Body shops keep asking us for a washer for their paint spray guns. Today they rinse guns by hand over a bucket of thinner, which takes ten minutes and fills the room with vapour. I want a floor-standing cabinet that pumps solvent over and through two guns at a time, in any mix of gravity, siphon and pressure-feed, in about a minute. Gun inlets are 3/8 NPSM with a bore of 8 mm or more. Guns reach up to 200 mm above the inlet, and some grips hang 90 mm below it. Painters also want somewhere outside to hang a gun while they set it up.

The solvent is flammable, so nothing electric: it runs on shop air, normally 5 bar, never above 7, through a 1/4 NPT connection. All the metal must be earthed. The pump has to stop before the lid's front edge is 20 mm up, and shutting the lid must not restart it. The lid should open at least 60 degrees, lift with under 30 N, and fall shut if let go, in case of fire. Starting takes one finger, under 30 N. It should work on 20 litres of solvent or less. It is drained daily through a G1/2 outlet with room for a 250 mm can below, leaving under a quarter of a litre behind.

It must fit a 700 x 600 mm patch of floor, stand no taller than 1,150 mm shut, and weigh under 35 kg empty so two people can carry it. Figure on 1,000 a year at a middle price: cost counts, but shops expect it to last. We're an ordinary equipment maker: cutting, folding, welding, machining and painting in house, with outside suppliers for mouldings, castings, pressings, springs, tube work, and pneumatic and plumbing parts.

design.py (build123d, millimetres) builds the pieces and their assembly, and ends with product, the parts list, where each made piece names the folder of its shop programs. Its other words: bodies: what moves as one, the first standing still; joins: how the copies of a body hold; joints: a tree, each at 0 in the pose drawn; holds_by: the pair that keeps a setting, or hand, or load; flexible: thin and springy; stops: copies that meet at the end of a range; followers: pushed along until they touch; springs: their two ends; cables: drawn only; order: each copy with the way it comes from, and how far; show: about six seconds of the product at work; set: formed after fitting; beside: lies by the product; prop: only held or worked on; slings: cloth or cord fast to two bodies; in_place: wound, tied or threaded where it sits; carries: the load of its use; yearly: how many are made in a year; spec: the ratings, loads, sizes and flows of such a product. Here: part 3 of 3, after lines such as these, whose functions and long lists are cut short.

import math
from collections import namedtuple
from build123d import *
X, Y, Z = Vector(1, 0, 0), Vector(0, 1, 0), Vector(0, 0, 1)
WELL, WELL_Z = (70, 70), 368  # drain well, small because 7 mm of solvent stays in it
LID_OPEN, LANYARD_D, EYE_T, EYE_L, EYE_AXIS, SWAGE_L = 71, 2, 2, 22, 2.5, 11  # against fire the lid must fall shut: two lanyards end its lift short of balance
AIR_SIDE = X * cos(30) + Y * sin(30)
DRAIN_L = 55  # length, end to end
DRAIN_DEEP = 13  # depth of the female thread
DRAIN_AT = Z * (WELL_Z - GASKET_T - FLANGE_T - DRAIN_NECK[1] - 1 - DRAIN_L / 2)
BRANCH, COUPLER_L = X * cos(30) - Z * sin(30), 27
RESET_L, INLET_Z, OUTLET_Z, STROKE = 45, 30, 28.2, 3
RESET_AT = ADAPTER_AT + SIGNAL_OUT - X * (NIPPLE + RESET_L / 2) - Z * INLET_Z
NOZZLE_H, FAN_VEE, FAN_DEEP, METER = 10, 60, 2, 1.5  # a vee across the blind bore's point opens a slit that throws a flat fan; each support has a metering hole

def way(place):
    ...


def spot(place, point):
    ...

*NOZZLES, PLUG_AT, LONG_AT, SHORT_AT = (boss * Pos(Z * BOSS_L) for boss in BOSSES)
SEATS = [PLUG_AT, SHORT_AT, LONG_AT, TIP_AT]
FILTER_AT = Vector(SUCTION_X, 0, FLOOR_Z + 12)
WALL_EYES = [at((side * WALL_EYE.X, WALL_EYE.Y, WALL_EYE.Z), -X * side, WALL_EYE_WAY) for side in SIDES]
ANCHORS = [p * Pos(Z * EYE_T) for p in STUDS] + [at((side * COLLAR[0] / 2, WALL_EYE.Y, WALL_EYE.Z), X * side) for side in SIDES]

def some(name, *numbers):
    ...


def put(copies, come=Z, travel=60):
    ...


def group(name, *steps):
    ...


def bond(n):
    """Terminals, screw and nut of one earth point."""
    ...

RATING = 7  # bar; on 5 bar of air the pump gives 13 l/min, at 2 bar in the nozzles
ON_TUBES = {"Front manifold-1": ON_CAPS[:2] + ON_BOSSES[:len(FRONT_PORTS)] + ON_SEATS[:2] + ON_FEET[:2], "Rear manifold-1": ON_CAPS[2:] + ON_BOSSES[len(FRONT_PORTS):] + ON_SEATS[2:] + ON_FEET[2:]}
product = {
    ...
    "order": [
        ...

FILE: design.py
        group("controls", put("Reset block"), put("@spool"), put("@poppet", -Z), put("@cap", -Z), put("Air elbow-1", -X), put("Nipple", X), put("Inlet adapter", X),
              put("Air elbow-2", -Z), put("Inlet tee", Y), put("Regulator", Y), put("Supply elbow", -X), put("Pipe elbow", Y), put("Pilot valve", X),
              put("Air elbow-3", -Z), put("Air elbow-4", X), put("Inlet bush", BRANCH), put("Air coupler", BRANCH)),
        {"put": ["@controls"], "path": [Y * 60, X * 200]}, put("Adapter washer", X), put("Adapter bolt", X),
        group("switch", put("Switch bracket"), put(["Lid switch", "Switch lever"], -Z, 90), put(some("Switch screw", 1, 2), X), put(some("Grommet", 1, 2), -Y, 20)),
        group("filter", put("Filter"), put("Filter clip", -Z)),
        group("tank", put("Tank"),
              *[step for k, name in enumerate(("Drain fitting", "Suction fitting")) for step in (put(f"Gasket-{k + 1}", -Z), put(name, -Z), put(f"Tank nut-{k + 1}"))],
              put("@filter"), put("Drain jumper clip", -Z), put(["Drain valve", "Drain lever"], -Z), put("@switch", X, 80),
              put(some("Bracket screw", 1, 2), X), put(some("Bracket washer", 1, 2), -X), put("Terminal-8", -X), put(some("Bracket nut", 1, 2), -X),
              *[put(f"{name}-{k + 1}", way(place)) for k, place in enumerate(WALL_EYES) for name in ("Wall eye", "Lanyard screw")],
              *[put(f"Lanyard {name}-{k + 3}", way(place)) for k, place in enumerate(ANCHORS[2:]) for name in ("washer", "nut")]),
        put("@tank", Z, 420),
        *[group(name, put(tube), *[put(c, come, 20) for c, come in ON_TUBES[tube]]) for name, tube in zip(("front tube", "rear tube"), ON_TUBES)],
        group("manifold", put("Centre block"), put("Feed connector", X),
              *[step for k, (tube, out) in enumerate((("@front tube", -Y), ("@rear tube", Y))) for step in (put(f"Sealing ring-{5 + k}", out), put(tube, out), put(f"Sealing ring-{7 + k}", out), put(f"Hollow bolt-{k + 1}", out))],
              *[put(f"Nozzle-{k + 1}", way(place), 20) for k, place in enumerate(NOZZLES)],
              *[put(c, way(seat), 20) for k, (name, seat) in enumerate(zip(("Plug", "Short support", "Support pipe", "Support tip"), SEATS)) for c in (f"Sealing ring-{k + 1}", name)],
              *bond(4)),
        put("@manifold", Z, 450), put("Tank nut-3", -X), put("Feed tube", X, 260), put("Gasket-3", X), put("Feed fitting", X),
        group("pump", put("Pump"), put("Inlet connector", -X), put("Outlet elbow", X), put("Air elbow-5", AIR_SIDE), *bond(6)),
        put("@pump", X, 240), put(some("Pump washer", 1, 2), Z, 20), put(some("Pump bolt", 1, 2), Z, 25), put(some("Pump nut", 1, 2), -Z, 20),
        {"put": ["Suction tube-1", "Delivery tube-1"], "in_place": "threaded"}, put("Inlet jumper clip", Z, 20), put("Outlet jumper clip", Z, 20),
        group("plate", put("Divider plate"), *bond(3)), put("@plate", Z, 400), put(["Gun adapter", "Wedge lock", "Wire lock"], Z, 400),
        group("lid", put("Lid"), *[put(some(name, 1, 2), -Z) for name in ("Weld stud", "Lid eye", "Lanyard washer", "Lanyard nut")],
              put("Handle"), put(some("Short rivet", 4, 5)), put("Striker", -Z), *bond(1), *bond(2),
              put(["Hinge fixed leaf", "Hinge moving leaf"]), put(some("Short rivet", 1, 2, 3), -Y)),
        {"put": ["Baffle-1"], "path": [-Z * 2, -Y * 30, Z * 60]},  # clamped under the rim until it is riveted
        put("@lid"), put(["Left strip", "Right strip"]), put(some("Long rivet", *range(1, 8))),
        {"put": ["Left lanyard-1", "Right lanyard-1"], "in_place": "threaded"},  # the eyes are swaged on first, and bolted to the raised lid last
        put("Earth rod"), put("Earth clamp"), *bond(7),
    ],
    "beside": ["Earth rod-1"],  # it is driven into the ground; only its top is drawn, standing on the floor
    "carries": [{"on": ["Tank-1"], "newtons": 190}, {"on": ["Holder rod-1"], "newtons": 20}, {"on": ["Support tip-1"], "newtons": 10}, {"on": ["Short support-1"], "newtons": 10}],  # solvent and guns
    "spec": {
        "size": [None, None, 1030], "grams": 34000, "mates": [["Inlet bush-1", "1/4 NPT"], ["Drain valve-1", "G1/2"]],
        "loads": [{"in": c + "-1", "bar": RATING} for c in ("Front manifold", "Rear manifold", "Centre block", "Feed tube", "Delivery tube", "Reset block", "Inlet adapter")],
        "work": [{"drive": "start", "by": "finger", "out": "start", "travel": STROKE}],
        "flows": [{"of": "solvent", "bar": RATING, "in": FILTER_AT + Z * 5, "out": spot(NOZZLES[0], Z * (NOZZLE_H - FAN_DEEP - 1)), "bore": 1.5},
                  {"of": "solvent", "bar": 0.1, "in": Z * WELL_Z, "out": DRAIN_AT - Z * (DRAIN_L / 2 - DRAIN_DEEP), "open": {"drain": 90}, "shut": {"drain": 0}, "bore": 12},
                  {"of": "air", "bar": RATING, "in": RESET_AT + (11, 0, INLET_Z), "out": RESET_AT + (-11, 0, OUTLET_Z), "open": {"start": STROKE}, "shut": {"start": 0}, "bore": 1.5}]},
    "show": [{"move": {"lid": LID_OPEN}, "seconds": 1.8}, {"move": {"lid": 0}, "seconds": 1.4}, {"move": {"start": STROKE}, "seconds": 0.6},
             {"move": {"lid": 40, "start": 0}, "seconds": 1}, {"move": {"lid": 0, "drain": 90}, "seconds": 1.2}],
}
